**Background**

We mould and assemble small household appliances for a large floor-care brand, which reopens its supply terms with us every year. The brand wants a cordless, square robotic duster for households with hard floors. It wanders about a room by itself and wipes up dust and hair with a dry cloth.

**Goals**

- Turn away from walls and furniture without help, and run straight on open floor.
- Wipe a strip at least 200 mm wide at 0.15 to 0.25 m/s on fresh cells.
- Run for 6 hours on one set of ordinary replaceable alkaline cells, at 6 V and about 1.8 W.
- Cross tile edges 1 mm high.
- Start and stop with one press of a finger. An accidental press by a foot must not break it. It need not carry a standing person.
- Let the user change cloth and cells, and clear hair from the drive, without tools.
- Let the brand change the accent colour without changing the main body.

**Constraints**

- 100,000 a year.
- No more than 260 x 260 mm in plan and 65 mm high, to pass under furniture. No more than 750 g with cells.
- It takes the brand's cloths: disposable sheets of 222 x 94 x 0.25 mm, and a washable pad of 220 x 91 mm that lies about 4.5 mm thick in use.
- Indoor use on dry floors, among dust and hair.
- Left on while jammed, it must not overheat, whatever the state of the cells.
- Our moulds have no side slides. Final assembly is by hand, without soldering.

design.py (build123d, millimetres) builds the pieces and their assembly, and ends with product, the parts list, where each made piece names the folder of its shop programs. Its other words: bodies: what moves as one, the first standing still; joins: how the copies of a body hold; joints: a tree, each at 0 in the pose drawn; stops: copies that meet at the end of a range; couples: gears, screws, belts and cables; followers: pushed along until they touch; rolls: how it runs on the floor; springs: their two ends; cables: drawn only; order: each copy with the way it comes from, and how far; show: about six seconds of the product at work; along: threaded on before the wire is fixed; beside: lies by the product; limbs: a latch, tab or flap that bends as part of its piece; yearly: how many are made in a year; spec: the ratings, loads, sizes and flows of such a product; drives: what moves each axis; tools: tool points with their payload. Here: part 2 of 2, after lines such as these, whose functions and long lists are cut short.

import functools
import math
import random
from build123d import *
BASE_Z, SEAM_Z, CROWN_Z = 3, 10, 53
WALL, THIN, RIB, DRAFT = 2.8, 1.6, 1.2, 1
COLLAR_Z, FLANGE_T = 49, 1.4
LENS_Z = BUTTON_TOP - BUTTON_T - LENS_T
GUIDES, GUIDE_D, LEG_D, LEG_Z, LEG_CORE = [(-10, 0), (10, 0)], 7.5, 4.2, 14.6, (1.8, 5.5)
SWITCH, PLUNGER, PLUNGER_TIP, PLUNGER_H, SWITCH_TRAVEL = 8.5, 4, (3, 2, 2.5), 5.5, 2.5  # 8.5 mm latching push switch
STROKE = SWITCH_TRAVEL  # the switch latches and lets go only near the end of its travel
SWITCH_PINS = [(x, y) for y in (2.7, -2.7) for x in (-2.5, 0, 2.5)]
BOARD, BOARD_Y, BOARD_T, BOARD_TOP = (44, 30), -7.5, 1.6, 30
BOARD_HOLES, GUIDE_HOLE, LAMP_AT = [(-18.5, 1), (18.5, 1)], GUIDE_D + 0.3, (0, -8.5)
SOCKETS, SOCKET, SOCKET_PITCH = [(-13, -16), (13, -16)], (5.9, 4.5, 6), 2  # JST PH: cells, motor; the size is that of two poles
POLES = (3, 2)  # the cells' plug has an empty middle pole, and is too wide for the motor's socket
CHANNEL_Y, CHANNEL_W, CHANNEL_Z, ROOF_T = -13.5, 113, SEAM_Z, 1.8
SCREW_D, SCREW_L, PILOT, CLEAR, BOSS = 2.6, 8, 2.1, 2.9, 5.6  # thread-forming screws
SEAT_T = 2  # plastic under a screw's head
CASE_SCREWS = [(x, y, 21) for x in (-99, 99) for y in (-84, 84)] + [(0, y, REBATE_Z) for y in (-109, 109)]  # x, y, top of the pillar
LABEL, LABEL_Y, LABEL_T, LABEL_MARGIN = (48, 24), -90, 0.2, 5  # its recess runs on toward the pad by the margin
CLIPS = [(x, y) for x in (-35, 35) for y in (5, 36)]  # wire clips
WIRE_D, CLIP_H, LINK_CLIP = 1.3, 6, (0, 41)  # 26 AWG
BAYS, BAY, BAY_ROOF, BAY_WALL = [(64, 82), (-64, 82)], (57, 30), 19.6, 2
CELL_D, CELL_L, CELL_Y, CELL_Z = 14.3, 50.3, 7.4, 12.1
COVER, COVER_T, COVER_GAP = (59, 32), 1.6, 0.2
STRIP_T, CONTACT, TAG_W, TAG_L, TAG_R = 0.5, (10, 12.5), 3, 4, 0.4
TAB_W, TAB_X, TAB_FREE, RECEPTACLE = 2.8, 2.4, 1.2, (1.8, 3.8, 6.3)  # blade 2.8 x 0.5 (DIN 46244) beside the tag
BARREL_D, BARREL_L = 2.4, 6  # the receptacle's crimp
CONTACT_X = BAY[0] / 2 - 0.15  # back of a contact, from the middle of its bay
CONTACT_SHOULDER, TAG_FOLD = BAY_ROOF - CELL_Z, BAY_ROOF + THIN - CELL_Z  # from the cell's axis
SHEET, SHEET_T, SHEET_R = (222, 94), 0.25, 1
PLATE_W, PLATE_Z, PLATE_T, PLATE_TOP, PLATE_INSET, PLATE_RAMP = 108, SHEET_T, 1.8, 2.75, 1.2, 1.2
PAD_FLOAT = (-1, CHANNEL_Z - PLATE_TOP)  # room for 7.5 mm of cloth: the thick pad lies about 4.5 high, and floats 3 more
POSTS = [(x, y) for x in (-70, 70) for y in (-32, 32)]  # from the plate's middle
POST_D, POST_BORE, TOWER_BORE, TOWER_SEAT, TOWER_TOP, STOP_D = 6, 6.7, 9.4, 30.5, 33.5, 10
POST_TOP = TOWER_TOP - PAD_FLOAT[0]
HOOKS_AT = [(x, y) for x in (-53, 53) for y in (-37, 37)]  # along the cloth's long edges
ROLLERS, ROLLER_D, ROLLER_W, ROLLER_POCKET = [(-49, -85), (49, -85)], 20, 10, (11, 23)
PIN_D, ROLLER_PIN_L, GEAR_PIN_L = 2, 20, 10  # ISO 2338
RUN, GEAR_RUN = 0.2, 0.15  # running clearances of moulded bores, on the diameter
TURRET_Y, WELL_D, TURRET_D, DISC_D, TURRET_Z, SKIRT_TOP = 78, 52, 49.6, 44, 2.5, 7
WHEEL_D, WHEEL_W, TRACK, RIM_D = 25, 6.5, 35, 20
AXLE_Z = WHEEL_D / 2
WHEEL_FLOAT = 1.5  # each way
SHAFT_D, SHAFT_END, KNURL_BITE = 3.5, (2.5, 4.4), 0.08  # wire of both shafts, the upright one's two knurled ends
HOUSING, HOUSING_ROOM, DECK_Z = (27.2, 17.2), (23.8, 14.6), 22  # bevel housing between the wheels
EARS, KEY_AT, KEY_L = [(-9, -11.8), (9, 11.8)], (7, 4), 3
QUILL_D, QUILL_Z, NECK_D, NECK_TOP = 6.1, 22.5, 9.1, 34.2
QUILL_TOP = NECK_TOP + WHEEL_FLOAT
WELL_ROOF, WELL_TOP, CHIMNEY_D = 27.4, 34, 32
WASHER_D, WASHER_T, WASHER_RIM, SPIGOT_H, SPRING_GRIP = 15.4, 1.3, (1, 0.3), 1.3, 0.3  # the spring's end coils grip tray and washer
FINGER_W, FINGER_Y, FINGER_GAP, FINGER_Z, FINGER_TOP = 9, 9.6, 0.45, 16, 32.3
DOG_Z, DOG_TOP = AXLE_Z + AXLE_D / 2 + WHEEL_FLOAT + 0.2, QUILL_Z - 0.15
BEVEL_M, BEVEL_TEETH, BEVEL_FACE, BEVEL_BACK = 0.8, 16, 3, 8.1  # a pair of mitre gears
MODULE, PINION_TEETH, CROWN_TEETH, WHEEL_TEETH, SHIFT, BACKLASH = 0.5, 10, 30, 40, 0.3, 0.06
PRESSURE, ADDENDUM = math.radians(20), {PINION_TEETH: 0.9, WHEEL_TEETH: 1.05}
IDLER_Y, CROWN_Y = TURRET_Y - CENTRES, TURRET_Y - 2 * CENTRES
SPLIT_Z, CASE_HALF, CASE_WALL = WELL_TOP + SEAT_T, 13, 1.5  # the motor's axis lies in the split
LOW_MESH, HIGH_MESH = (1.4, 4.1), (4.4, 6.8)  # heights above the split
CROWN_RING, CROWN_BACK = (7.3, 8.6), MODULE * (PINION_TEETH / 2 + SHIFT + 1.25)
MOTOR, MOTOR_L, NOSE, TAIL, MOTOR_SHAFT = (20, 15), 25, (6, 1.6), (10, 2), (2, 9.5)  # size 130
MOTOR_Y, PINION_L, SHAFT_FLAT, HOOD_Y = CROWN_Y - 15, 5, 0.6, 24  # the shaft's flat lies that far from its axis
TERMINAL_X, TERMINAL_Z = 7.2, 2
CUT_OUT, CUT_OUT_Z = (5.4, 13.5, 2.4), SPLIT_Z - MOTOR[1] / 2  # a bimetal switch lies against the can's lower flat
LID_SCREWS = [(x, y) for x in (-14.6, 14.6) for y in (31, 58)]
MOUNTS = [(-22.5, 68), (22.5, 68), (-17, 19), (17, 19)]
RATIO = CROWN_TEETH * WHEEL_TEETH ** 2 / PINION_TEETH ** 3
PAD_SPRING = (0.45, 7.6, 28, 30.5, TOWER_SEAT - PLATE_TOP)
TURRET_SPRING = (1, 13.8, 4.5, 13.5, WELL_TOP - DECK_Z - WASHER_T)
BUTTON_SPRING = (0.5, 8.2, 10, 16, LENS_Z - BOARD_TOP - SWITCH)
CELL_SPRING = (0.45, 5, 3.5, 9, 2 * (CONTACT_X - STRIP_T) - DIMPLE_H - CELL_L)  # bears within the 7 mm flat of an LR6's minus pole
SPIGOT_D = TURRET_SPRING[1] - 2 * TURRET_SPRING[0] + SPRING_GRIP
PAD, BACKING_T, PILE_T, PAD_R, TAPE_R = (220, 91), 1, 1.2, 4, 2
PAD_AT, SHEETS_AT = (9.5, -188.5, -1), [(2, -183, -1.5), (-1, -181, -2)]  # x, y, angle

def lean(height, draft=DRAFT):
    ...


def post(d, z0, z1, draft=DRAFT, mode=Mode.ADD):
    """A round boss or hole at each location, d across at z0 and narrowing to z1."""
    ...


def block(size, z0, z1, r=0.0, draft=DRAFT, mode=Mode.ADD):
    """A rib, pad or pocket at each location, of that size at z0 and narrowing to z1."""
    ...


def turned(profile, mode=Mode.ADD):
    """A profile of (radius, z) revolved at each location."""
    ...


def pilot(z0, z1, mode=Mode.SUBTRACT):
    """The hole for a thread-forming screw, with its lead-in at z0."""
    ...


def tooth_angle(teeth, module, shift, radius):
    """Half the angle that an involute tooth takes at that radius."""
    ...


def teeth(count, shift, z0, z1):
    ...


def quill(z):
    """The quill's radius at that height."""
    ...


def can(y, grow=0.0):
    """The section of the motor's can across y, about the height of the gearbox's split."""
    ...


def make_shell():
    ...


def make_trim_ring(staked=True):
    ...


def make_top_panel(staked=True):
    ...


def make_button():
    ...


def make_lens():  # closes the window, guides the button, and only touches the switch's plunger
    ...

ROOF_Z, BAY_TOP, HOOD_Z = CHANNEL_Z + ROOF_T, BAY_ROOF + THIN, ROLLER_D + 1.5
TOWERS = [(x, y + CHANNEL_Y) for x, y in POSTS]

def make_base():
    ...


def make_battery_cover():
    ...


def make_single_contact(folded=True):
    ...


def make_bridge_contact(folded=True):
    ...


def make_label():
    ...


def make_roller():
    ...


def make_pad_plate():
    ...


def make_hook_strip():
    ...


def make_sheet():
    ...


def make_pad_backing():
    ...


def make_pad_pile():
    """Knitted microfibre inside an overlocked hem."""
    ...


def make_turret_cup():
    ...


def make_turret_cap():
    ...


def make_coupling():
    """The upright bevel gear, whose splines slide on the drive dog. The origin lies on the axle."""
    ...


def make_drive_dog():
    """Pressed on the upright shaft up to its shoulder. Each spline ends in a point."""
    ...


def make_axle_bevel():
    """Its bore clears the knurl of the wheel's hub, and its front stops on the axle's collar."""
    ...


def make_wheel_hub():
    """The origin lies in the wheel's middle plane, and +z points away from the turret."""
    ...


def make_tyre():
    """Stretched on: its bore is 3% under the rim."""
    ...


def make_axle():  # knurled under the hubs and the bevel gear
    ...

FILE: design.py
def shaft_profile():
    r, end, length = SHAFT_D / 2, SHAFT_END[0] / 2, SHAFT_END[1]
    low, high = DOG_TOP, SPLIT_Z + LOW_MESH[0] - 0.2
    return [(0, low - length), (end - 0.3, low - length), (end, low - length + 0.5), (end, low), (r, low),
            (r, high), (end, high), (end, high + length - 0.5), (end - 0.3, high + length), (0, high + length)]


def make_upright_shaft():  # both ends are alike: knurled, with a shoulder that stops the dog or the output gear
    with BuildPart() as shaft:
        turned(shaft_profile())
    return shaft.part


def make_thrust_washer():
    """It hangs in the spring's end coil, and only its rim rubs on the turret's deck."""
    r, bore, spigot, (rim, relief) = WASHER_D / 2, NECK_D / 2 + 0.25, SPIGOT_D / 2, WASHER_RIM
    top = WASHER_T + SPIGOT_H
    with BuildPart() as washer:
        turned([(r, 0), (r, WASHER_T), (spigot, WASHER_T), (spigot, top - 0.4), (spigot - 0.3, top), (bore, top),
                (bore, relief + 0.5), (bore + 0.5, relief), (r - rim - relief, relief), (r - rim, 0)])
    return washer.part


# ================================================================ gearbox; a gear's origin lies in the split
PIN_Z = SPLIT_Z - 1.1
CEILING = SPLIT_Z + MOTOR[1] / 2
TAIL_Y = MOTOR_Y - MOTOR_L - 0.15
CUT_OUT_Y = TAIL_Y + CUT_OUT[1] / 2 + 0.4


def saddle(d, y0, y1):
    add(Solid.make_cylinder(d / 2, y1 - y0, Plane((0, y0, SPLIT_Z), z_dir=(0, 1, 0))), mode=Mode.SUBTRACT)


def cut_out_pocket(mode=Mode.SUBTRACT):
    """The cut-out's pocket in the cradle's floor, and the slot for its leads."""
    width, length, height = CUT_OUT
    with Locations((0, CUT_OUT_Y)):
        block((width + 0.3, length + 0.3), CUT_OUT_Z, CUT_OUT_Z - height, mode=mode)
    with Locations((0, TAIL_Y - CASE_WALL / 2)):
        block((2 * WIRE_D + 1, CASE_WALL + 2), SPLIT_Z, CUT_OUT_Z - height + 0.3, mode=mode)


def make_gearbox_tray():
    pocket, rear = (MOTOR_Y + NOSE[1], MOTOR_Y + MOTOR_SHAFT[1] + 0.6), TAIL_Y - CASE_WALL
    pilot_r, boss = (CHIMNEY_D + RUN) / 2, SPLIT_Z + LOW_MESH[0] - 0.3
    with BuildPart() as tray:
        with BuildSketch(Plane.XY.offset(WELL_TOP)):
            with Locations((0, TURRET_Y)):
                Circle(pilot_r + RIB)
            with Locations((0, rear - 1)):
                Rectangle(2 * CASE_HALF, TURRET_Y - rear + 1, align=(Align.CENTER, Align.MIN))
            for x, y in MOUNTS[1::2] + LID_SCREWS[2:]:
                with Locations((0, y)):
                    SlotCenterToCenter(2 * x, BOSS + 1.4)
        extrude(amount=SEAT_T)
        with BuildPart():  # cradle of the motor and trough of the pinion
            extrude(can(rear, CASE_WALL), MOTOR_Y + CASE_WALL - rear, dir=(0, 1, 0))
            with Locations((0, (rear + MOTOR_Y + CASE_WALL) / 2)):
                block((40, MOTOR_Y + CASE_WALL - rear), WELL_TOP, WELL_TOP - MOTOR[1], mode=Mode.INTERSECT)
        with Locations((0, CUT_OUT_Y)):
            block([side + 0.3 + 2 * RIB for side in CUT_OUT[:2]], CUT_OUT_Z, CUT_OUT_Z - CUT_OUT[2] - RIB, 1)
        with Locations((0, sum(pocket) / 2)):
            block((7.6 + 2 * RIB, pocket[1] - pocket[0] + 2 * RIB), WELL_TOP, SPLIT_Z - 3.7 - RIB, 1.5)
            block((7.6, pocket[1] - pocket[0]), SPLIT_Z, SPLIT_Z - 3.7, 0.5, mode=Mode.SUBTRACT)
        with BuildPart(mode=Mode.SUBTRACT):
            extrude(can(TAIL_Y - 1), MOTOR_L + 2, dir=(0, 1, 0))
            with Locations((0, MOTOR_Y - MOTOR_L / 2)):
                block((40, MOTOR_L + 0.3), SPLIT_Z, SPLIT_Z - MOTOR[1], mode=Mode.INTERSECT)
        saddle(NOSE[0] + 0.1, MOTOR_Y, pocket[0] + 0.5)
        saddle(TAIL[0] + 0.1, rear - 2, TAIL_Y + 0.5)
        cut_out_pocket()
        with Locations((0, TURRET_Y)):
            recess, spigot, bore, foot = NECK_D / 2 + 0.35, SPIGOT_D / 2, (SHAFT_D + GEAR_RUN) / 2, WELL_TOP - SPIGOT_H
            turned([(pilot_r, WELL_TOP), (pilot_r + 0.02, foot + 0.3), (pilot_r + 0.3, foot), (pilot_r + RIB - 0.02, foot), (pilot_r + RIB, WELL_TOP)])  # pilots on the chimney
            turned([(0, foot), (spigot - 0.3, foot), (spigot, foot + 0.4), (spigot, WELL_TOP), (0, WELL_TOP)])
            post(2 * (recess + CASE_WALL), SPLIT_Z, boss)
            post(2 * recess, foot, QUILL_TOP, mode=Mode.SUBTRACT)  # its ceiling is the turret's upper stop
            turned([(0, QUILL_Z), (QUILL_D / 2 - 0.4, QUILL_Z), (quill(QUILL_Z + 0.4), QUILL_Z + 0.4), (quill(QUILL_TOP), QUILL_TOP), (0, QUILL_TOP)])
            land = boss - 2.8  # the shaft's bore is close under the gear, and has draft below
            turned([(0, QUILL_Z), (bore + lean(land - QUILL_Z, 0.5), QUILL_Z), (bore, land), (bore, boss), (0, boss)], Mode.SUBTRACT)
        inner = CASE_HALF - CASE_WALL - 0.1  # a curb locates the lid
        curb = Wire.make_polygon([(r, TURRET_Y, z) for r, z in ((inner, SPLIT_Z), (inner - 0.2, SPLIT_Z + 1), (inner - 1.1, SPLIT_Z + 1), (inner - 1.2, SPLIT_Z))])
        revolve(Face(curb), Axis((0, TURRET_Y, 0), (0, 0, 1)), 180)
        with Locations((0, IDLER_Y), (0, CROWN_Y)):
            post(4.4, SPLIT_Z, boss)
            post(PIN_D + 0.04, SPLIT_Z + LOW_MESH[0], PIN_Z, 0, Mode.SUBTRACT)
        with Locations(*MOUNTS, *LID_SCREWS):
            post(CLEAR, WELL_TOP, SPLIT_Z, 0, Mode.SUBTRACT)
    return tray.part


def make_gearbox_lid():
    top, inner, socket = CEILING + CASE_WALL, CASE_HALF - CASE_WALL, PIN_Z + GEAR_PIN_L + 0.1
    with BuildPart() as lid:
        for half, rear, z, mode in ((CASE_HALF, HOOD_Y, top, Mode.ADD), (inner, HOOD_Y + CASE_WALL, CEILING, Mode.SUBTRACT)):
            with BuildSketch(Plane.XY.offset(SPLIT_Z)):
                with Locations((0, TURRET_Y)):
                    Circle(half)
                with Locations((0, rear)):
                    Rectangle(2 * half, TURRET_Y - rear, align=(Align.CENTER, Align.MIN))
            extrude(amount=z - SPLIT_Z, taper=DRAFT, mode=mode)
            if mode == Mode.ADD:
                chamfer(lid.faces().sort_by(Axis.Z)[-1].edges(), 1)
        with Locations((0, MOTOR_Y + 0.85)):  # holds the motor's nose
            block((2 * inner + 1, CASE_WALL), CEILING, SPLIT_Z, draft=0.5)
        saddle(NOSE[0] + 0.1, MOTOR_Y, MOTOR_Y + 2)
        with Locations((0, CROWN_Y - CROWN_RING[0])):  # keeps the crown gear down in its mesh
            post(2.2, CEILING, SPLIT_Z + HIGH_MESH[0] + 0.05)
        extrude(can(HOOD_Y - 1), CASE_WALL + 2, dir=(0, 1, 0), mode=Mode.SUBTRACT)
        with Locations(*LID_SCREWS):
            post(BOSS, SPLIT_Z, top)
            pilot(SPLIT_Z, CEILING)
        with Locations((0, IDLER_Y), (0, CROWN_Y)):
            post(4.4, CEILING, SPLIT_Z + HIGH_MESH[1] + 0.2)
            post(4.4, top, socket + 1)
            post(PIN_D + 0.04, SPLIT_Z + HIGH_MESH[1], socket, 0, Mode.SUBTRACT)
    return lid.part


def make_pinion():
    with BuildPart() as gear:
        teeth(PINION_TEETH, SHIFT, 0, PINION_L)
        with BuildSketch():
            Circle(MOTOR_SHAFT[0] / 2 - 0.012)
            split(bisect_by=Plane.YZ.offset(SHAFT_FLAT), keep=Keep.BOTTOM)
        extrude(amount=PINION_L, mode=Mode.SUBTRACT)
        chamfer(gear.faces().sort_by(Axis.Z)[0].inner_wires()[0].edges(), 0.2)
    return gear.part


def crown_tooth(radius):
    """The section of a crown tooth at that radius: the rack that the pinion rolls on there."""
    rolling = radius * PINION_TEETH / CROWN_TEETH
    pitch = MODULE * PINION_TEETH / 2
    slope = math.tan(math.acos(pitch * math.cos(PRESSURE) / rolling))
    half = rolling * (math.pi / PINION_TEETH - tooth_angle(PINION_TEETH, MODULE, SHIFT, rolling)) - BACKLASH
    root, tip = CROWN_BACK, pitch + MODULE * (SHIFT - 0.6)
    return Face(Wire.make_polygon([(radius, side * max(half + (z - rolling) * slope, 0.08), z) for z, side in ((tip, -1), (tip, 1), (root, 1), (root, -1))]))


def make_crown_gear():
    with BuildPart() as gear:
        post(2 * CROWN_RING[1] + 0.4, CROWN_BACK, HIGH_MESH[0] - 0.1, 0)
        with PolarLocations(0, CROWN_TEETH):
            add(Solid.make_loft([crown_tooth(r).outer_wire() for r in CROWN_RING], ruled=True))
        post(5, CROWN_BACK, LOW_MESH[0] - 0.2)
        teeth(PINION_TEETH, SHIFT, HIGH_MESH[0] - 0.1, HIGH_MESH[1])
        post(PIN_D + GEAR_RUN, 0, HIGH_MESH[1], 0, Mode.SUBTRACT)
    return gear.part


def make_idler_gear():
    with BuildPart() as gear:
        teeth(PINION_TEETH, SHIFT, LOW_MESH[0] - 0.2, HIGH_MESH[0] + 0.3)
        teeth(WHEEL_TEETH, -SHIFT, HIGH_MESH[0] + 0.3, HIGH_MESH[1])
        post(PIN_D + GEAR_RUN, 0, HIGH_MESH[1], 0, Mode.SUBTRACT)
    return gear.part


def make_output_gear():
    with BuildPart() as gear:
        teeth(WHEEL_TEETH, -SHIFT, *LOW_MESH)
        post(6.6, LOW_MESH[0], LOW_MESH[0] - 0.2)
        post(SHAFT_END[0] - KNURL_BITE, 0, LOW_MESH[1], 0, Mode.SUBTRACT)
        chamfer(gear.faces().sort_by(Axis.Z)[0].inner_wires()[0].edges(), 0.2)
    return gear.part


# ================================================================ board and springs
def socket_pins(k):
    """The pins of socket k, from pin 1."""
    (x, y), poles = SOCKETS[k], POLES[k]
    return [(x + (pin - (poles - 1) / 2) * SOCKET_PITCH, y) for pin in range(poles)]


def make_board():
    with BuildPart() as board:
        with Locations((0, BOARD_Y)):
            block(BOARD, 0, BOARD_T, 2, 0)
        for spots, d in ((BOARD_HOLES, CLEAR), (GUIDES, GUIDE_HOLE), (SWITCH_PINS, 0.9), (socket_pins(0) + socket_pins(1), 0.75)):
            with Locations(*spots):
                post(d, 0, BOARD_T, 0, Mode.SUBTRACT)
    return board.part


def coil(wire, outer, turns, free, fitted):
    with BuildPart() as spring:
        post(outer, 0, fitted, 0)
        post(outer - 2 * wire, 0, fitted, 0, Mode.SUBTRACT)
    return spring.part


def make_pad_spring():
    return coil(*PAD_SPRING)


def make_turret_spring():
    return coil(*TURRET_SPRING)


def make_button_spring():
    return coil(*BUTTON_SPRING)


def make_cell_spring():
    return coil(*CELL_SPRING)


# ================================================================ bought parts
def make_motor():
    with BuildPart() as motor:
        post(MOTOR[0], 0, -MOTOR_L, 0)
        block((2 * MOTOR[0], MOTOR[1]), 0, -MOTOR_L, draft=0, mode=Mode.INTERSECT)
        post(NOSE[0], 0, NOSE[1], 0)
        post(TAIL[0], -MOTOR_L, -MOTOR_L - TAIL[1], 0)
        with Locations((-TERMINAL_X, -TERMINAL_Z), (TERMINAL_X, -TERMINAL_Z)):
            block((0.4, 2), -MOTOR_L, -MOTOR_L - 3, draft=0)
        post(MOTOR_SHAFT[0] + 0.04, NOSE[1], -MOTOR_L - 1, 0, Mode.SUBTRACT)
        post(13, -3, 6 - MOTOR_L, 0, Mode.SUBTRACT)
    return motor.part


def make_motor_rotor():
    with BuildPart() as rotor:
        post(MOTOR_SHAFT[0], MOTOR_SHAFT[1], -MOTOR_L - 0.9, 0)
        post(12.4, -3.1, 6.1 - MOTOR_L, 0)
        with Locations((0, -SHAFT_FLAT - 1)):
            block((4, 2), MOTOR_SHAFT[1], MOTOR_SHAFT[1] - PINION_L, draft=0, mode=Mode.SUBTRACT)
    return rotor.part


def make_switch():
    with BuildPart() as switch:
        block((SWITCH, SWITCH), 0, SWITCH, draft=0)
        block((PLUNGER + 0.1, PLUNGER + 0.1), SWITCH, SWITCH - 4 - SWITCH_TRAVEL, draft=0, mode=Mode.SUBTRACT)
        with Locations(*SWITCH_PINS):
            post(0.7, 0, -3.2, 0)
    return switch.part


def make_switch_plunger():
    shoulder = SWITCH + PLUNGER_H - PLUNGER_TIP[2]
    with BuildPart() as plunger:
        block((PLUNGER, PLUNGER), SWITCH - 4, shoulder, draft=0)
        block(PLUNGER_TIP[:2], shoulder, SWITCH + PLUNGER_H, draft=0)
    return plunger.part


def socket_plan(poles, grow=0.0):
    return SOCKET[0] + (poles - 2) * SOCKET_PITCH + grow, SOCKET[1] + grow


def plug_body(poles, play, top, mode):
    block(socket_plan(poles, play - 1.2), 1.5, top, draft=0, mode=mode)
    with Locations((0, 0.5 - SOCKET[1] / 2)):  # key
        block((1.4 + play, 1 + play), 1.5, top, draft=0, mode=mode)


def make_socket(poles=POLES[1]):
    with BuildPart() as socket:
        block(socket_plan(poles), 0, SOCKET[2], draft=0)
        plug_body(poles, 0, SOCKET[2], Mode.SUBTRACT)
        with GridLocations(SOCKET_PITCH, 1, poles, 1):
            post(0.6, 0, -3.4, 0)
    return socket.part


def make_plug(poles=POLES[1]):
    with BuildPart() as plug:
        plug_body(poles, 0.05, SOCKET[2], Mode.ADD)  # a friction lock
        block(socket_plan(poles), SOCKET[2], SOCKET[2] + 2, draft=0)
    return plug.part


def make_supply_socket():
    return make_socket(POLES[0])


def make_supply_plug():
    return make_plug(POLES[0])


def make_receptacle():
    """A flag receptacle with its mouth at the origin; the lead leaves its crimp toward -y."""
    thick, wide, long = RECEPTACLE
    with BuildPart() as receptacle:
        block((thick, wide), 0, long + BARREL_D / 2, 0.6, 0)
        with BuildSketch(Plane.XZ.offset(-wide / 2)):
            with Locations((0, long + BARREL_D / 2)):
                Circle(BARREL_D / 2)
        extrude(amount=wide / 2 + BARREL_L)
        block((STRIP_T - 0.05, TAB_W), 0, long, draft=0, mode=Mode.SUBTRACT)  # its rolled springs pinch the blade
    return receptacle.part


def make_thermal_cut_out():
    with BuildPart() as cut_out:
        block(CUT_OUT[:2], 0, -CUT_OUT[2], draft=0)
        fillet(cut_out.edges().filter_by(Axis.Y), 0.6)
    return cut_out.part


def make_cell():
    r = CELL_D / 2
    with BuildPart() as cell:
        turned([(0, 0), (r - 0.4, 0), (r, 0.5), (r, CELL_L - 1.7), (r - 0.4, CELL_L - 1.2), (2.55, CELL_L - 1.2), (2.55, CELL_L), (0, CELL_L)])
    return cell.part


def make_pin(length):
    r = PIN_D / 2
    with BuildPart() as pin:
        turned([(0, 0), (r - 0.2, 0), (r, 0.2), (r, length - 0.2), (r - 0.2, length), (0, length)])
    return pin.part


def make_screw(washer=0.0):
    """A pan-head screw for plastics; washer is the width of a flange under its head."""
    r, seat = SCREW_D / 2, 0.6 * bool(washer)
    with BuildPart() as screw:
        turned([(0, -SCREW_L), (0.25, -SCREW_L), (r, 2.1 - SCREW_L), (r, 0), (2.45, 0), (2.45, seat + 1.25), (1.65, seat + 2.15), (0, seat + 2.15)])
        if washer:
            post(washer, 0, seat, 0)
        with PolarLocations(0, 2, angular_range=180):
            block((2.6, 0.6), seat + 2.15, seat + 0.9, draft=0, mode=Mode.SUBTRACT)
    return screw.part


# ================================================================ assembly
UP, DOWN, FORE, AFT = [0, 0, 1], [0, 0, -1], [0, 1, 0], [0, -1, 0]
TURRET = Pos(0, TURRET_Y)
AXLE = Pos(0, TURRET_Y, AXLE_Z)
MOTOR_AT = Pos(0, MOTOR_Y, SPLIT_Z) * Rot(-90, 0, 0)
PLATE = Pos(0, CHANNEL_Y)
OVER = Rot(180, 0, 0)
WHEELS = [AXLE * Rot(0, side * 90, 0) * Pos(0, 0, TRACK / 2) for side in (-1, 1)]
# Each bay is seen with +z from its inner end to its outer end, and y up. The first cell's plus points outward.
# That leaves plus at the left bay's front contact, minus at the right bay's, and the two rear contacts for the link.
BAY_FRAMES = [Location(Plane((x, y, CELL_Z), x_dir=(0, math.copysign(1, x), 0), z_dir=(x, 0, 0))) for x, y in BAYS]
CELL_FRAMES = [bay * Rot(0, turn, 0) * Pos(CELL_Y, 0) for bay in BAY_FRAMES for turn in (0, 180)]
CELL_FOOT = STRIP_T - CONTACT_X
TABS = [(bay * Pos(x + TAB_X, TAG_FOLD + TAB_FREE, STRIP_T / 2 - CONTACT_X)).position for bay in BAY_FRAMES for x in (CELL_Y, -CELL_Y)]

if __name__ == "__main__":
    screw, stop_screw, sheet, cell = make_screw(), make_screw(STOP_D), make_sheet(), make_cell()
    cover, single, bridge, cell_spring = make_battery_cover(), make_single_contact(), make_bridge_contact(), make_cell_spring()
    hub, tyre, roller, hooks, pad_spring = make_wheel_hub(), make_tyre(), make_roller(), make_hook_strip(), make_pad_spring()
    roller_pin, gear_pin = make_pin(ROLLER_PIN_L), make_pin(GEAR_PIN_L)
    receptacle = make_receptacle()
    pad = Pos(*PAD_AT[:2], len(SHEETS_AT) * SHEET_T) * Rot(0, 0, PAD_AT[2])
    assembly = Compound(children=[
        make_base(),  # Base-1
        make_shell(),  # Shell-1
        make_trim_ring(),  # Trim ring-1
        make_top_panel(),  # Top panel-1
        make_button(),  # Button-1
        make_lens(),  # Lens-1
        Pos(0, 0, BOARD_TOP + SWITCH) * make_button_spring(),  # Button spring-1
        Pos(0, 0, BOARD_TOP - BOARD_T) * make_board(),  # Board-1
        Pos(0, 0, BOARD_TOP) * make_switch(),  # Switch-1
        Pos(0, 0, BOARD_TOP) * make_switch_plunger(),  # Switch plunger-1
        Pos(*SOCKETS[0], BOARD_TOP) * make_supply_socket(),  # Supply socket-1
        Pos(*SOCKETS[0], BOARD_TOP) * make_supply_plug(),  # Supply plug-1
        Pos(*SOCKETS[1], BOARD_TOP) * make_socket(),  # Socket-1
        Pos(*SOCKETS[1], BOARD_TOP) * make_plug(),  # Plug-1
        *[Pos(x, y, BOARD_TOP) * screw for x, y in BOARD_HOLES],  # Board screw
        *[Pos(x, y, z - SEAT_T) * OVER * screw for x, y, z in CASE_SCREWS],  # Case screw
        *[Pos(x, y) * cover for x, y in BAYS],  # Battery cover
        *[bay * Pos(x, 0, -CONTACT_X) * single for bay in BAY_FRAMES for x in (CELL_Y, -CELL_Y)],  # Single contact
        *[bay * Rot(0, 180, 0) * Pos(0, 0, -CONTACT_X) * bridge for bay in BAY_FRAMES],  # Bridge contact
        *[Pos(tab) * receptacle for tab in TABS],  # Receptacle
        *[place * Pos(0, 0, CELL_FOOT) * cell_spring for place in CELL_FRAMES],  # Cell spring
        *[place * Pos(0, 0, CELL_FOOT + CELL_SPRING[4]) * cell for place in CELL_FRAMES],  # Cell
        Pos(0, LABEL_Y, BASE_Z + 0.3 - LABEL_T) * make_label(),  # Label-1
        *[Pos(x, y, ROLLER_D / 2) * Rot(0, 90, 0) * roller for x, y in ROLLERS],  # Roller
        *[Pos(x - ROLLER_PIN_L / 2, y, ROLLER_D / 2) * Rot(0, 90, 0) * roller_pin for x, y in ROLLERS],  # Roller pin
        PLATE * make_pad_plate(),  # Pad plate-1
        *[PLATE * Pos(x, y, PLATE_TOP) * pad_spring for x, y in POSTS],  # Pad spring
        *[PLATE * Pos(x, y, POST_TOP) * stop_screw for x, y in POSTS],  # Stop screw
        *[PLATE * Pos(x, y, PLATE_Z) * hooks for x, y in HOOKS_AT],  # Hook strip
        PLATE * sheet,  # Sheet-1
        *[Pos(x, y, k * SHEET_T) * Rot(0, 0, angle) * sheet for k, (x, y, angle) in enumerate(SHEETS_AT)],  # Sheet
        pad * make_pad_backing(),  # Pad backing-1
        pad * Pos(0, 0, BACKING_T) * make_pad_pile(),  # Pad pile-1
        make_gearbox_tray(),  # Gearbox tray-1
        make_gearbox_lid(),  # Gearbox lid-1
        *[Pos(x, y, WELL_TOP) * OVER * screw for x, y in LID_SCREWS],  # Lid screw
        *[Pos(x, y, SPLIT_Z) * screw for x, y in MOUNTS],  # Gearbox screw
        Pos(0, CUT_OUT_Y, CUT_OUT_Z) * make_thermal_cut_out(),  # Thermal cut-out-1
        MOTOR_AT * make_motor(),  # Motor-1

        MOTOR_AT * make_motor_rotor(),  # Motor rotor-1
        MOTOR_AT * Pos(0, 0, MOTOR_SHAFT[1] - PINION_L) * Rot(0, 0, -90) * make_pinion(),  # Pinion-1
        *[Pos(0, y, PIN_Z) * gear_pin for y in (CROWN_Y, IDLER_Y)],  # Gear pin
        Pos(0, CROWN_Y, SPLIT_Z) * make_crown_gear(),  # Crown gear-1
        Pos(0, IDLER_Y, SPLIT_Z) * make_idler_gear(),  # Idler gear-1
        Pos(0, TURRET_Y, SPLIT_Z) * make_output_gear(),  # Output gear-1
        TURRET * make_upright_shaft(),  # Upright shaft-1
        TURRET * make_drive_dog(),  # Drive dog-1
        AXLE * make_coupling(),  # Coupling-1
        TURRET * make_turret_cup(),  # Turret cup-1
        TURRET * make_turret_cap(),  # Turret cap-1
        *[TURRET * Pos(x, y, AXLE_Z + SEAT_T) * screw for x, y in EARS],  # Turret screw
        TURRET * Pos(0, 0, DECK_Z) * make_thrust_washer(),  # Thrust washer-1
        TURRET * Pos(0, 0, DECK_Z + WASHER_T) * make_turret_spring(),  # Turret spring-1
        AXLE * Rot(0, 90, 0) * make_axle(),  # Axle-1
        AXLE * Rot(0, -90, 0) * Rot(0, 0, 180 / BEVEL_TEETH) * make_axle_bevel(),  # Axle bevel-1
        *[place * hub for place in WHEELS],  # Wheel hub
        *[place * tyre for place in WHEELS],  # Tyre
    ])


def copies(name, count):
    return [f"{name}-{k}" for k in range(1, count + 1)]


def made(name, material, finish, **more):
    return {name: {"folder": name.lower().replace(" ", "_"), "material": material, "finish": finish, **more}}


def hinge(name, on, at, axis, moves=None):
    return {"name": name, "type": "hinge", "on": on, "moves": moves or name, "at": list(at), "axis": list(axis)}


def slide(name, on, moves, at, axis, travel, **more):
    return {"name": name, "type": "slide", "on": on, "moves": moves, "at": list(at), "axis": list(axis), "range": list(travel), **more}


def put(names, way, travel):
    return {"put": [names] if isinstance(names, str) else names, "from": list(way), "travel": travel}


def finger(name, side):
    near, far = sorted((side * (FINGER_Y - 0.5), side * CHIMNEY_D / 2))
    return {"name": name, "of": "Turret cap-1", "box": [[-FINGER_W / 2 - 0.2, near, FINGER_Z + 0.7], [FINGER_W / 2 + 0.2, far, FINGER_TOP + 1]],
            "at": [0, TURRET_Y + side * (FINGER_Y + 0.9), FINGER_Z], "axis": [side, 0, 0], "range": [0, 9.5]}


def spring_between(copy, x, y, low, high):
    return {"copy": copy, "from": [low[0], [x, y, low[1]]], "to": [high[0], [x, y, high[1]]]}


def wire(colour, *points):
    return {"d": WIRE_D, "finish": f"{colour} plastic", "through": [["frame", list(at), list(way)] for at, way in points]}


def crimp(k):
    """Where the lead leaves receptacle k."""
    return TABS[k - 1] + Vector(0, -BARREL_L, RECEPTACLE[2] + BARREL_D / 2)


def cell_lead(colour, k, pin):
    """From the front contact of a bay, round the rear one and through the clips, to the plug on the board."""
    start, (end, plug_y) = crimp(k), socket_pins(0)[pin - 1]
    side, top = math.copysign(1, start.X), BOARD_TOP + SOCKET[2] + 2
    x = side * CLIPS[-1][0]
    path = [(start, AFT), (start + (side * 3.6, -7.5, 0), (side * 0.3, -1, -0.1)), ((side * 39, 58, 25), (-side * 0.2, -1, -0.4)),
            ((x, CLIPS[1][1], CLIP_Z), AFT), ((x, CLIPS[0][1], CLIP_Z), AFT)]
    if side > 0:
        path += [((22, -28, 18), (-1, -0.7, 0)), ((0, -35, 21), (-1, 0, 0.4))]
    else:
        path += [((-28, -22, 18), (0.6, -1, 0.3))]
    return wire(colour, *path, ((end, plug_y - 11, top - 1), (0, 0.2, 1)), ((end, plug_y - 5.3, top + 5), FORE), ((end, plug_y, top), DOWN))


def link_lead():
    """Between the rear contacts of the two bays."""
    return wire("yellow", (crimp(2), AFT), ((27, 54, 24), (-0.8, -1, -0.4)), ((*LINK_CLIP, CLIP_Z), (-1, 0, 0)), ((-27, 54, 24), (-0.8, 1, 0.4)), (crimp(3), FORE))


def from_plug(pole):
    """Up out of the motor's plug, and forward beside the button's guide."""
    (x, y), top = SOCKETS[1], BOARD_TOP + SOCKET[2] + 2
    x += pole * SOCKET_PITCH / 2
    return [((x, y, top), UP), ((x + 1.5, y + 5.5, top + 5), (0.4, 1, 0)), ((x + 4, 0, top + 3), (0, 1, -0.3))]


def from_cut_out(side):
    """Out of the cradle's slot, and up between the board and the gearbox."""
    z, y = CUT_OUT_Z - CUT_OUT[2] / 2, TAIL_Y - CASE_WALL
    return [((side * 0.75, CUT_OUT_Y - CUT_OUT[1] / 2, z), AFT), ((side * 0.9, y - 0.5, z), (side * 0.15, -1, 0)), ((side * 6, y - 5, z - 1), (side, 0, 0)),
            ((side * 15, y - 2.3, z + 0.5), (side, 0.1, 1))]


def terminal(side):
    return (side * TERMINAL_X, MOTOR_Y - MOTOR_L - 2.5, SPLIT_Z + TERMINAL_Z), (-side, 0.2, 0)


def backward(path):
    return [(at, [-part for part in way]) for at, way in reversed(path)]


def cover_on(k):
    x, y = BAYS[k]
    return {"put": [f"Battery cover-{k + 1}"], "turn": {"at": [x, y + COVER[1] / 2, BASE_Z], "axis": [1, 0, 0], "angle": 30}, "path": [[0, -3, -1.5], [0, 0, -25]]}


BLACK, GREY, WHITE, BLUE = "#0b0a0a glossy plastic", "#c2c0c0 plastic", "#ecebe4 plastic", "#08a6dc fabric"
SCREW = {"bought": "TAPPING 2.6x8"}
MOTOR_UNIT = {"bought": "DC motor 130 with D-shaft, 6 V 2 W, 5700 rpm at 0.8 mN m", "finish": "zinc steel", "material": "steel"}
SWITCH_UNIT = {"bought": "latching push switch 8.5 x 8.5 mm, 30 V 1 A, with its return spring", "material": "PA6"}
MOTOR_RPM, MOTOR_NM, STALL_NM, EFFICIENCY, CELL_GRAMS = 5700, 0.0008, 0.0021, 0.6, 23
DRIVE = {"by": ["Motor-1", "Motor rotor-1"], "rated": MOTOR_NM * RATIO * EFFICIENCY, "peak": STALL_NM * RATIO * EFFICIENCY, "speed": 6 * MOTOR_RPM / RATIO}
CLIP_Z = ROOF_Z + CLIP_H - 1.8

product = {
    "name": "Square robotic floor duster",
    "yearly": 100000,
    "pieces": {
        **made("Base", "ABS", BLACK), **made("Shell", "ABS", BLACK), **made("Top panel", "ABS", BLACK, set=True),
        **made("Trim ring", "ABS", GREY, set=True), **made("Button", "ABS", GREY), **made("Lens", "PC", "clear"),
        **made("Battery cover", "ABS", BLACK), **made("Pad plate", "ABS", BLACK), **made("Roller", "acetal (POM)", "#2a2a2c plastic"),
        **made("Gearbox tray", "acetal (POM)", WHITE), **made("Gearbox lid", "acetal (POM)", WHITE),
        **made("Pinion", "acetal (POM)", WHITE), **made("Crown gear", "PA6", "#e2d9bb plastic"),
        **made("Idler gear", "acetal (POM)", WHITE), **made("Output gear", "PA6", "#e2d9bb plastic"),
        **made("Coupling", "acetal (POM)", WHITE), **made("Axle bevel", "PA6", "#e2d9bb plastic"), **made("Drive dog", "PA6", "#e2d9bb plastic"),
        **made("Turret cup", "ABS", BLACK), **made("Turret cap", "PA6", "black plastic"), **made("Thrust washer", "acetal (POM)", WHITE),
        **made("Wheel hub", "acetal (POM)", "black plastic"), **made("Tyre", "TPE", "#3c3c3e rubber"),
        **made("Upright shaft", "cold-heading steel C10C", "nickel"), **made("Axle", "cold-heading steel C10C", "nickel"),
        **made("Single contact", "steel DC01", "nickel", set=True), **made("Bridge contact", "steel DC01", "nickel", set=True),
        **made("Pad spring", "spring steel", "steel"), **made("Turret spring", "spring steel", "steel"),
        **made("Button spring", "spring steel", "steel"), **made("Cell spring", "spring steel", "nickel"),
        **made("Board", "FR4", "green"), **made("Label", "PET", "#dfe0ea plastic"), **made("Hook strip", "fabric", "black fabric"),
        **made("Sheet", "fabric", "#f1efec fabric"), **made("Pad backing", "fabric", BLUE),
        "Pad pile": {"bought": "knitted microfibre pile cloth, 220 x 91", "material": "fabric", "finish": BLUE, "grams": 9},
        "Motor": {**MOTOR_UNIT, "grams": 12}, "Motor rotor": {**MOTOR_UNIT, "grams": 6},
        "Switch": {**SWITCH_UNIT, "finish": "black plastic", "grams": 0.8}, "Switch plunger": {**SWITCH_UNIT, "finish": "blue plastic", "grams": 0.2},
        "Supply socket": {"bought": "socket JST B3B-PH-K, 2 A", "material": "PA6", "finish": WHITE, "grams": 0.15},
        "Supply plug": {"bought": "plug JST PHR-3, 2 A", "material": "PA6", "finish": WHITE, "grams": 0.15},
        "Socket": {"bought": "socket JST B2B-PH-K, 2 A", "material": "PA6", "finish": WHITE, "grams": 0.1},
        "Plug": {"bought": "plug JST PHR-2, 2 A", "material": "PA6", "finish": WHITE, "grams": 0.1},
        "Receptacle": {"bought": "flag receptacle 2.8 x 0.5, crimped on its lead, 3 A", "material": "brass C260", "finish": "brass", "grams": 0.2},
        "Thermal cut-out": {"bought": "bimetal thermal cut-out TB02, opens at 70 C, 2 A", "material": "PBT-GF30", "finish": WHITE, "grams": 0.5},
        "Cell": {"bought": "CELL AA", "grams": CELL_GRAMS}, "Roller pin": {"bought": "ISO2338 2x20"}, "Gear pin": {"bought": "ISO2338 2x10"},
        "Case screw": SCREW, "Board screw": SCREW, "Gearbox screw": SCREW, "Lid screw": SCREW, "Turret screw": SCREW,
        "Stop screw": {"bought": "washer-head screw for plastics 2.6 x 8, flange 10", "material": "steel", "finish": "zinc steel", "grams": 0.8,
                       "threads": [{"male": True, "d": SCREW_D, "pitch": -1.17, "from": [0, 0, 0], "to": [0, 0, -SCREW_L]}]},
    },
    "bodies": {
        "frame": ["Base-1"],
        "button": ["Button-1", "Lens-1"], "plunger": ["Switch plunger-1"],
        "pad": ["Pad plate-1", *copies("Stop screw", 4), *copies("Hook strip", 4), "Sheet-1"],
        "left roller": ["Roller-1"], "right roller": ["Roller-2"],
        "motor": ["Motor rotor-1", "Pinion-1"], "crown": ["Crown gear-1"], "idler": ["Idler gear-1"],
        "output": ["Output gear-1", "Upright shaft-1", "Drive dog-1"], "coupling": ["Coupling-1"],
        "turret": ["Turret cup-1", "Turret cap-1", *copies("Turret screw", 2), "Thrust washer-1"],
        "wheels": ["Axle-1", "Axle bevel-1", *copies("Wheel hub", 2), *copies("Tyre", 2)],
    },
    "joins": [
        ["Trim ring-1", "Shell-1", "stake"], ["Top panel-1", "Shell-1", "stake"], ["Lens-1", "Button-1", "glue"],
        ["Switch-1", "Board-1", "solder"], ["Supply socket-1", "Board-1", "solder"], ["Socket-1", "Board-1", "solder"],
        ["Supply plug-1", "Supply socket-1", "press"], ["Plug-1", "Socket-1", "press"],  # the plugs' own friction locks
        *[[r, c, "press"] for r, c in zip(copies("Receptacle", 4), copies("Single contact", 4))],
        *[[c, "Base-1", "stake"] for c in copies("Single contact", 4) + copies("Bridge contact", 2)],  # tags folded over the roof
        *[[s, c, "solder"] for s, c in zip(copies("Cell spring", 4), ("Single contact-1", "Bridge contact-1", "Single contact-3", "Bridge contact-2"))],
        *[[c, "Base-1", "snap"] for c in copies("Battery cover", 2) + copies("Roller pin", 2)], ["Label-1", "Base-1", "glue"],
        *[[h, "Pad plate-1", "glue"] for h in copies("Hook strip", 4)],
        *[["Sheet-1", h, "sew"] for h in copies("Hook strip", 4)],
        ["Pad pile-1", "Pad backing-1", "sew"],
        ["Pinion-1", "Motor rotor-1", "press"], ["Output gear-1", "Upright shaft-1", "press"], ["Drive dog-1", "Upright shaft-1", "press"],
        ["Axle bevel-1", "Axle-1", "press"],
        *[[h, "Axle-1", "press"] for h in copies("Wheel hub", 2)], *[[t, h, "press"] for t, h in zip(copies("Tyre", 2), copies("Wheel hub", 2))],
    ],
    # The upright shaft, the turret and the wheels are a differential: shaft = wheels + turn of the turret against the base.
    # Wheels that roll leave the turret where it trails; wheels that an obstacle stalls make it swing round until they are free.
    "joints": [
        hinge("drive", "frame", (0, TURRET_Y, SPLIT_Z), DOWN, "output"),
        slide("wheel float", "output", "coupling", (0, TURRET_Y, DECK_Z), UP, (-WHEEL_FLOAT, WHEEL_FLOAT), lifted=True),
        hinge("swivel", "coupling", (0, TURRET_Y, DECK_Z), UP, "turret"), hinge("wheels", "turret", (0, TURRET_Y, AXLE_Z), (-1, 0, 0)),
        hinge("idler", "frame", (0, IDLER_Y, SPLIT_Z + 3), DOWN),
        hinge("crown", "frame", (0, CROWN_Y, SPLIT_Z + 3), DOWN), hinge("motor", "frame", (0, MOTOR_Y, SPLIT_Z), (0, -1, 0)),
        *[hinge(name, "frame", (x, y, ROLLER_D / 2), (-1, 0, 0)) for name, (x, y) in zip(("left roller", "right roller"), ROLLERS)],
        slide("pad float", "frame", "pad", (0, CHANNEL_Y, TOWER_SEAT), UP, PAD_FLOAT, lifted=True),
        slide("button", "frame", "button", (0, 0, COLLAR_Z), DOWN, (0, STROKE)),
        slide("plunger", "frame", "plunger", (0, 0, BOARD_TOP + SWITCH), DOWN, (0, SWITCH_TRAVEL)),
    ],
    "stops": [
        {"joint": "wheel float", "at": WHEEL_FLOAT, "between": ["Turret cap-1", "Gearbox tray-1"]},
        {"joint": "wheel float", "at": -WHEEL_FLOAT, "between": ["front finger", "Base-1"]},
        {"joint": "pad float", "at": PAD_FLOAT[0], "between": ["Stop screw-1", "Base-1"]},
        {"joint": "pad float", "at": PAD_FLOAT[1], "between": ["Pad plate-1", "Base-1"]},
        {"joint": "button", "at": 0, "between": ["Button-1", "Top panel-1"]},
        {"joint": "button", "at": STROKE, "between": ["Lens-1", "Base-1"]},
    ],
    "followers": [{"joint": "plunger", "between": ["Switch plunger-1", "Lens-1"], "toward": -1}],
    "limbs": [finger("front finger", 1), finger("rear finger", -1)],
    "couples": [
        {"follows": "swivel", "drive": "wheels", "ratio": 1, "between": ["Coupling-1", "Axle bevel-1"]},
        {"follows": "idler", "drive": "drive", "ratio": -WHEEL_TEETH / PINION_TEETH, "between": ["Idler gear-1", "Output gear-1"]},
        {"follows": "crown", "drive": "idler", "ratio": -WHEEL_TEETH / PINION_TEETH, "between": ["Crown gear-1", "Idler gear-1"]},
        {"follows": "motor", "drive": "crown", "ratio": CROWN_TEETH / PINION_TEETH, "between": ["Pinion-1", "Crown gear-1"]},
    ],
    "drives": [{"joint": "drive", **DRIVE}],
    "tools": [{"on": "Pad plate-1", "at": [0, CHANNEL_Y, 0], "payload_kg": 0.02}],
    "rolls": {"along": [0, 1, 0], "wheels": [["wheels", *copies("Tyre", 2)], ["left roller", "Roller-1"], ["right roller", "Roller-2"]], "driven_by": "wheels"},
    "springs": [
        *[spring_between(copy, x, y, ("pad", PLATE_TOP), ("frame", TOWER_SEAT)) for copy, (x, y) in zip(copies("Pad spring", 4), TOWERS)],
        *[{"copy": copy, "from": ["frame", list((place * Pos(0, 0, CELL_FOOT)).position)],
           "to": ["frame", list((place * Pos(0, 0, CELL_FOOT + CELL_SPRING[4])).position)]}
          for copy, place in zip(copies("Cell spring", 4), CELL_FRAMES)],
        spring_between("Turret spring-1", 0, TURRET_Y, ("turret", DECK_Z + WASHER_T), ("frame", WELL_TOP)),
        spring_between("Button spring-1", 0, 0, ("frame", BOARD_TOP + SWITCH), ("button", LENS_Z)),
    ],
    # One rail: 6 V from four AA cells in series, in 26 AWG wire and 2 A plugs. The motor (11.7 ohm) takes 0.26 A at its rated load, and 0.35 to 0.5 A at a stall.
    # The fuse trips on a short. A stall is too little for it: there the thermal cut-out opens when the can reaches 70 C, whatever the state of the cells.
    # Left bay's plus (red) -> J1 -> resettable fuse -> latching switch -> J2 -> thermal cut-out -> motor -> right bay's minus (black); a yellow link joins the bays.
    # The switch is the motor's only driver, and its stop. The lamp, a capacitor and a flyback diode lie across J2. There is no brake, encoder or sensor.
    # Every lead plugs on: receptacles at the bays, JST plugs at the board, of three poles at J1 and two at J2. Motor and cut-out come wired to their plug.
    "cables": [
        cell_lead("red", 4, 1), cell_lead("black", 1, 3), link_lead(),
        wire("red", *from_plug(-1), ((17.5, 8.6, 35), (0, 0.3, -1)), *backward(from_cut_out(1))),
        wire("red", *from_cut_out(-1), ((-15.5, 9.2, 34.5), (0.5, 0, 1)), terminal(-1)),
        wire("black", *from_plug(1), ((14, 8.8, 40), (-1, 0.6, -0.3)), terminal(1)),
    ],
    "order": [
        {"put": ["Base-1"]},
        *[step for k, (x, _) in enumerate(BAYS) for step in (
            {"group": f"minus contact {k + 1}", "steps": [
                {"put": [f"Single contact-{2 * k + 1}"]}, put(f"Cell spring-{2 * k + 1}", (math.copysign(1, x), 0, 0), 10)]},
            put([f"@minus contact {k + 1}"], DOWN, 30), put(f"Single contact-{2 * k + 2}", DOWN, 30),
            {"group": f"bridge {k + 1}", "steps": [{"put": [f"Bridge contact-{k + 1}"]}, put(f"Cell spring-{2 * k + 2}", (-math.copysign(1, x), 0, 0), 10)]},
            put([f"@bridge {k + 1}"], DOWN, 30))],
        put(copies("Receptacle", 4), UP, 15),
        *[step for k in (1, 2) for step in (
            {"group": f"roller {k}", "steps": [{"put": [f"Roller-{k}"]}, put(f"Roller pin-{k}", (1, 0, 0), 20)]}, put([f"@roller {k}"], DOWN, 25))],
        {"group": "pad plate", "steps": [{"put": ["Pad plate-1"]}, put(copies("Hook strip", 4), DOWN, 10), put(copies("Pad spring", 4), UP, 35)]},
        put("@pad plate", DOWN, 35), put(copies("Stop screw", 4), UP, 15),
        {"group": "gearbox", "steps": [
            {"put": ["Gearbox tray-1"]}, put(copies("Gear pin", 2), UP, 10), put("Thermal cut-out-1", UP, 15),
            {"group": "motor", "steps": [{"put": ["Motor-1", "Motor rotor-1"]}, put("Pinion-1", (0, 1, 0), 10)]}, put("@motor", UP, 15),
            {"group": "shaft", "steps": [{"put": ["Upright shaft-1"]}, put("Drive dog-1", DOWN, 10)]}, put("@shaft", DOWN, 25),
            put("Output gear-1", UP, 15), put("Crown gear-1", UP, 15), put("Idler gear-1", UP, 15),
            put("Gearbox lid-1", UP, 15), put(copies("Lid screw", 4), DOWN, 15), put("Turret spring-1", DOWN, 25), put("Thrust washer-1", DOWN, 15)]},
        put("@gearbox", UP, 25), put(copies("Gearbox screw", 4), UP, 20),
        {"group": "board", "steps": [{"put": ["Board-1"]}, put(["Switch-1", "Switch plunger-1"], UP, 10), put(["Supply socket-1", "Socket-1"], UP, 10)]},
        put("@board", UP, 25), put(copies("Board screw", 2), UP, 20), put(["Supply plug-1", "Plug-1"], UP, 10), put("Button spring-1", UP, 15),
        {"group": "button", "steps": [{"put": ["Button-1"]}, put("Lens-1", DOWN, 15)]}, put("@button", UP, 40),
        {"group": "shell", "steps": [{"put": ["Shell-1"]}, put("Trim ring-1", UP, 10), put("Top panel-1", UP, 10)]},
        put("@shell", UP, 50), put(copies("Case screw", 6), DOWN, 30),
        {"group": "turret", "steps": [
            {"put": ["Turret cup-1"]},
            {"group": "axle", "steps": [{"put": ["Axle-1"]}, put("Axle bevel-1", (-1, 0, 0), 20), *[step for k, side in ((1, -1), (2, 1)) for step in (
                {"group": f"wheel {k}", "steps": [{"put": [f"Wheel hub-{k}"]}, put(f"Tyre-{k}", (side, 0, 0), 10)]}, put(f"@wheel {k}", (side, 0, 0), 10))]]},
            put("@axle", UP, 20), put("Coupling-1", UP, 15), put("Turret cap-1", UP, 25), put(copies("Turret screw", 2), UP, 25)]},
        put("@turret", DOWN, 35), put("Label-1", DOWN, 5), put(copies("Cell", 4), DOWN, 25), cover_on(0), cover_on(1), put("Sheet-1", DOWN, 10),
        put("Sheet-2", UP, 10), put("Sheet-3", UP, 10),
        {"group": "pad", "steps": [{"put": ["Pad backing-1"]}, put("Pad pile-1", UP, 10)]}, put("@pad", UP, 10),
    ],
    "beside": ["Sheet-2", "Sheet-3", "Pad backing-1", "Pad pile-1"],
    "show": [
        {"move": {"button": STROKE}, "seconds": 0.3}, {"light": True, "move": {"button": 0}, "seconds": 0.3},
        {"move": {"wheels": 1080, "drive": 1080}, "seconds": 1.6, "steady": True},
        {"move": {"drive": 1440}, "seconds": 1.6},
        {"move": {"wheels": 1440, "drive": 1800, "wheel float": 1}, "seconds": 0.55, "steady": True},
        {"move": {"wheels": 1800, "drive": 2160, "wheel float": 0, "pad float": 3}, "seconds": 0.55, "steady": True},
        {"move": {"wheels": 2160, "drive": 2520, "pad float": 0}, "seconds": 0.55, "steady": True},
        {"move": {"button": STROKE}, "seconds": 0.3}, {"light": False, "move": {"button": 0}, "seconds": 0.3},
    ],
    "spec": {"grams": 567 + 4 * CELL_GRAMS, "volts": 6, "watts": 1.6, "run_hours": 6},
}
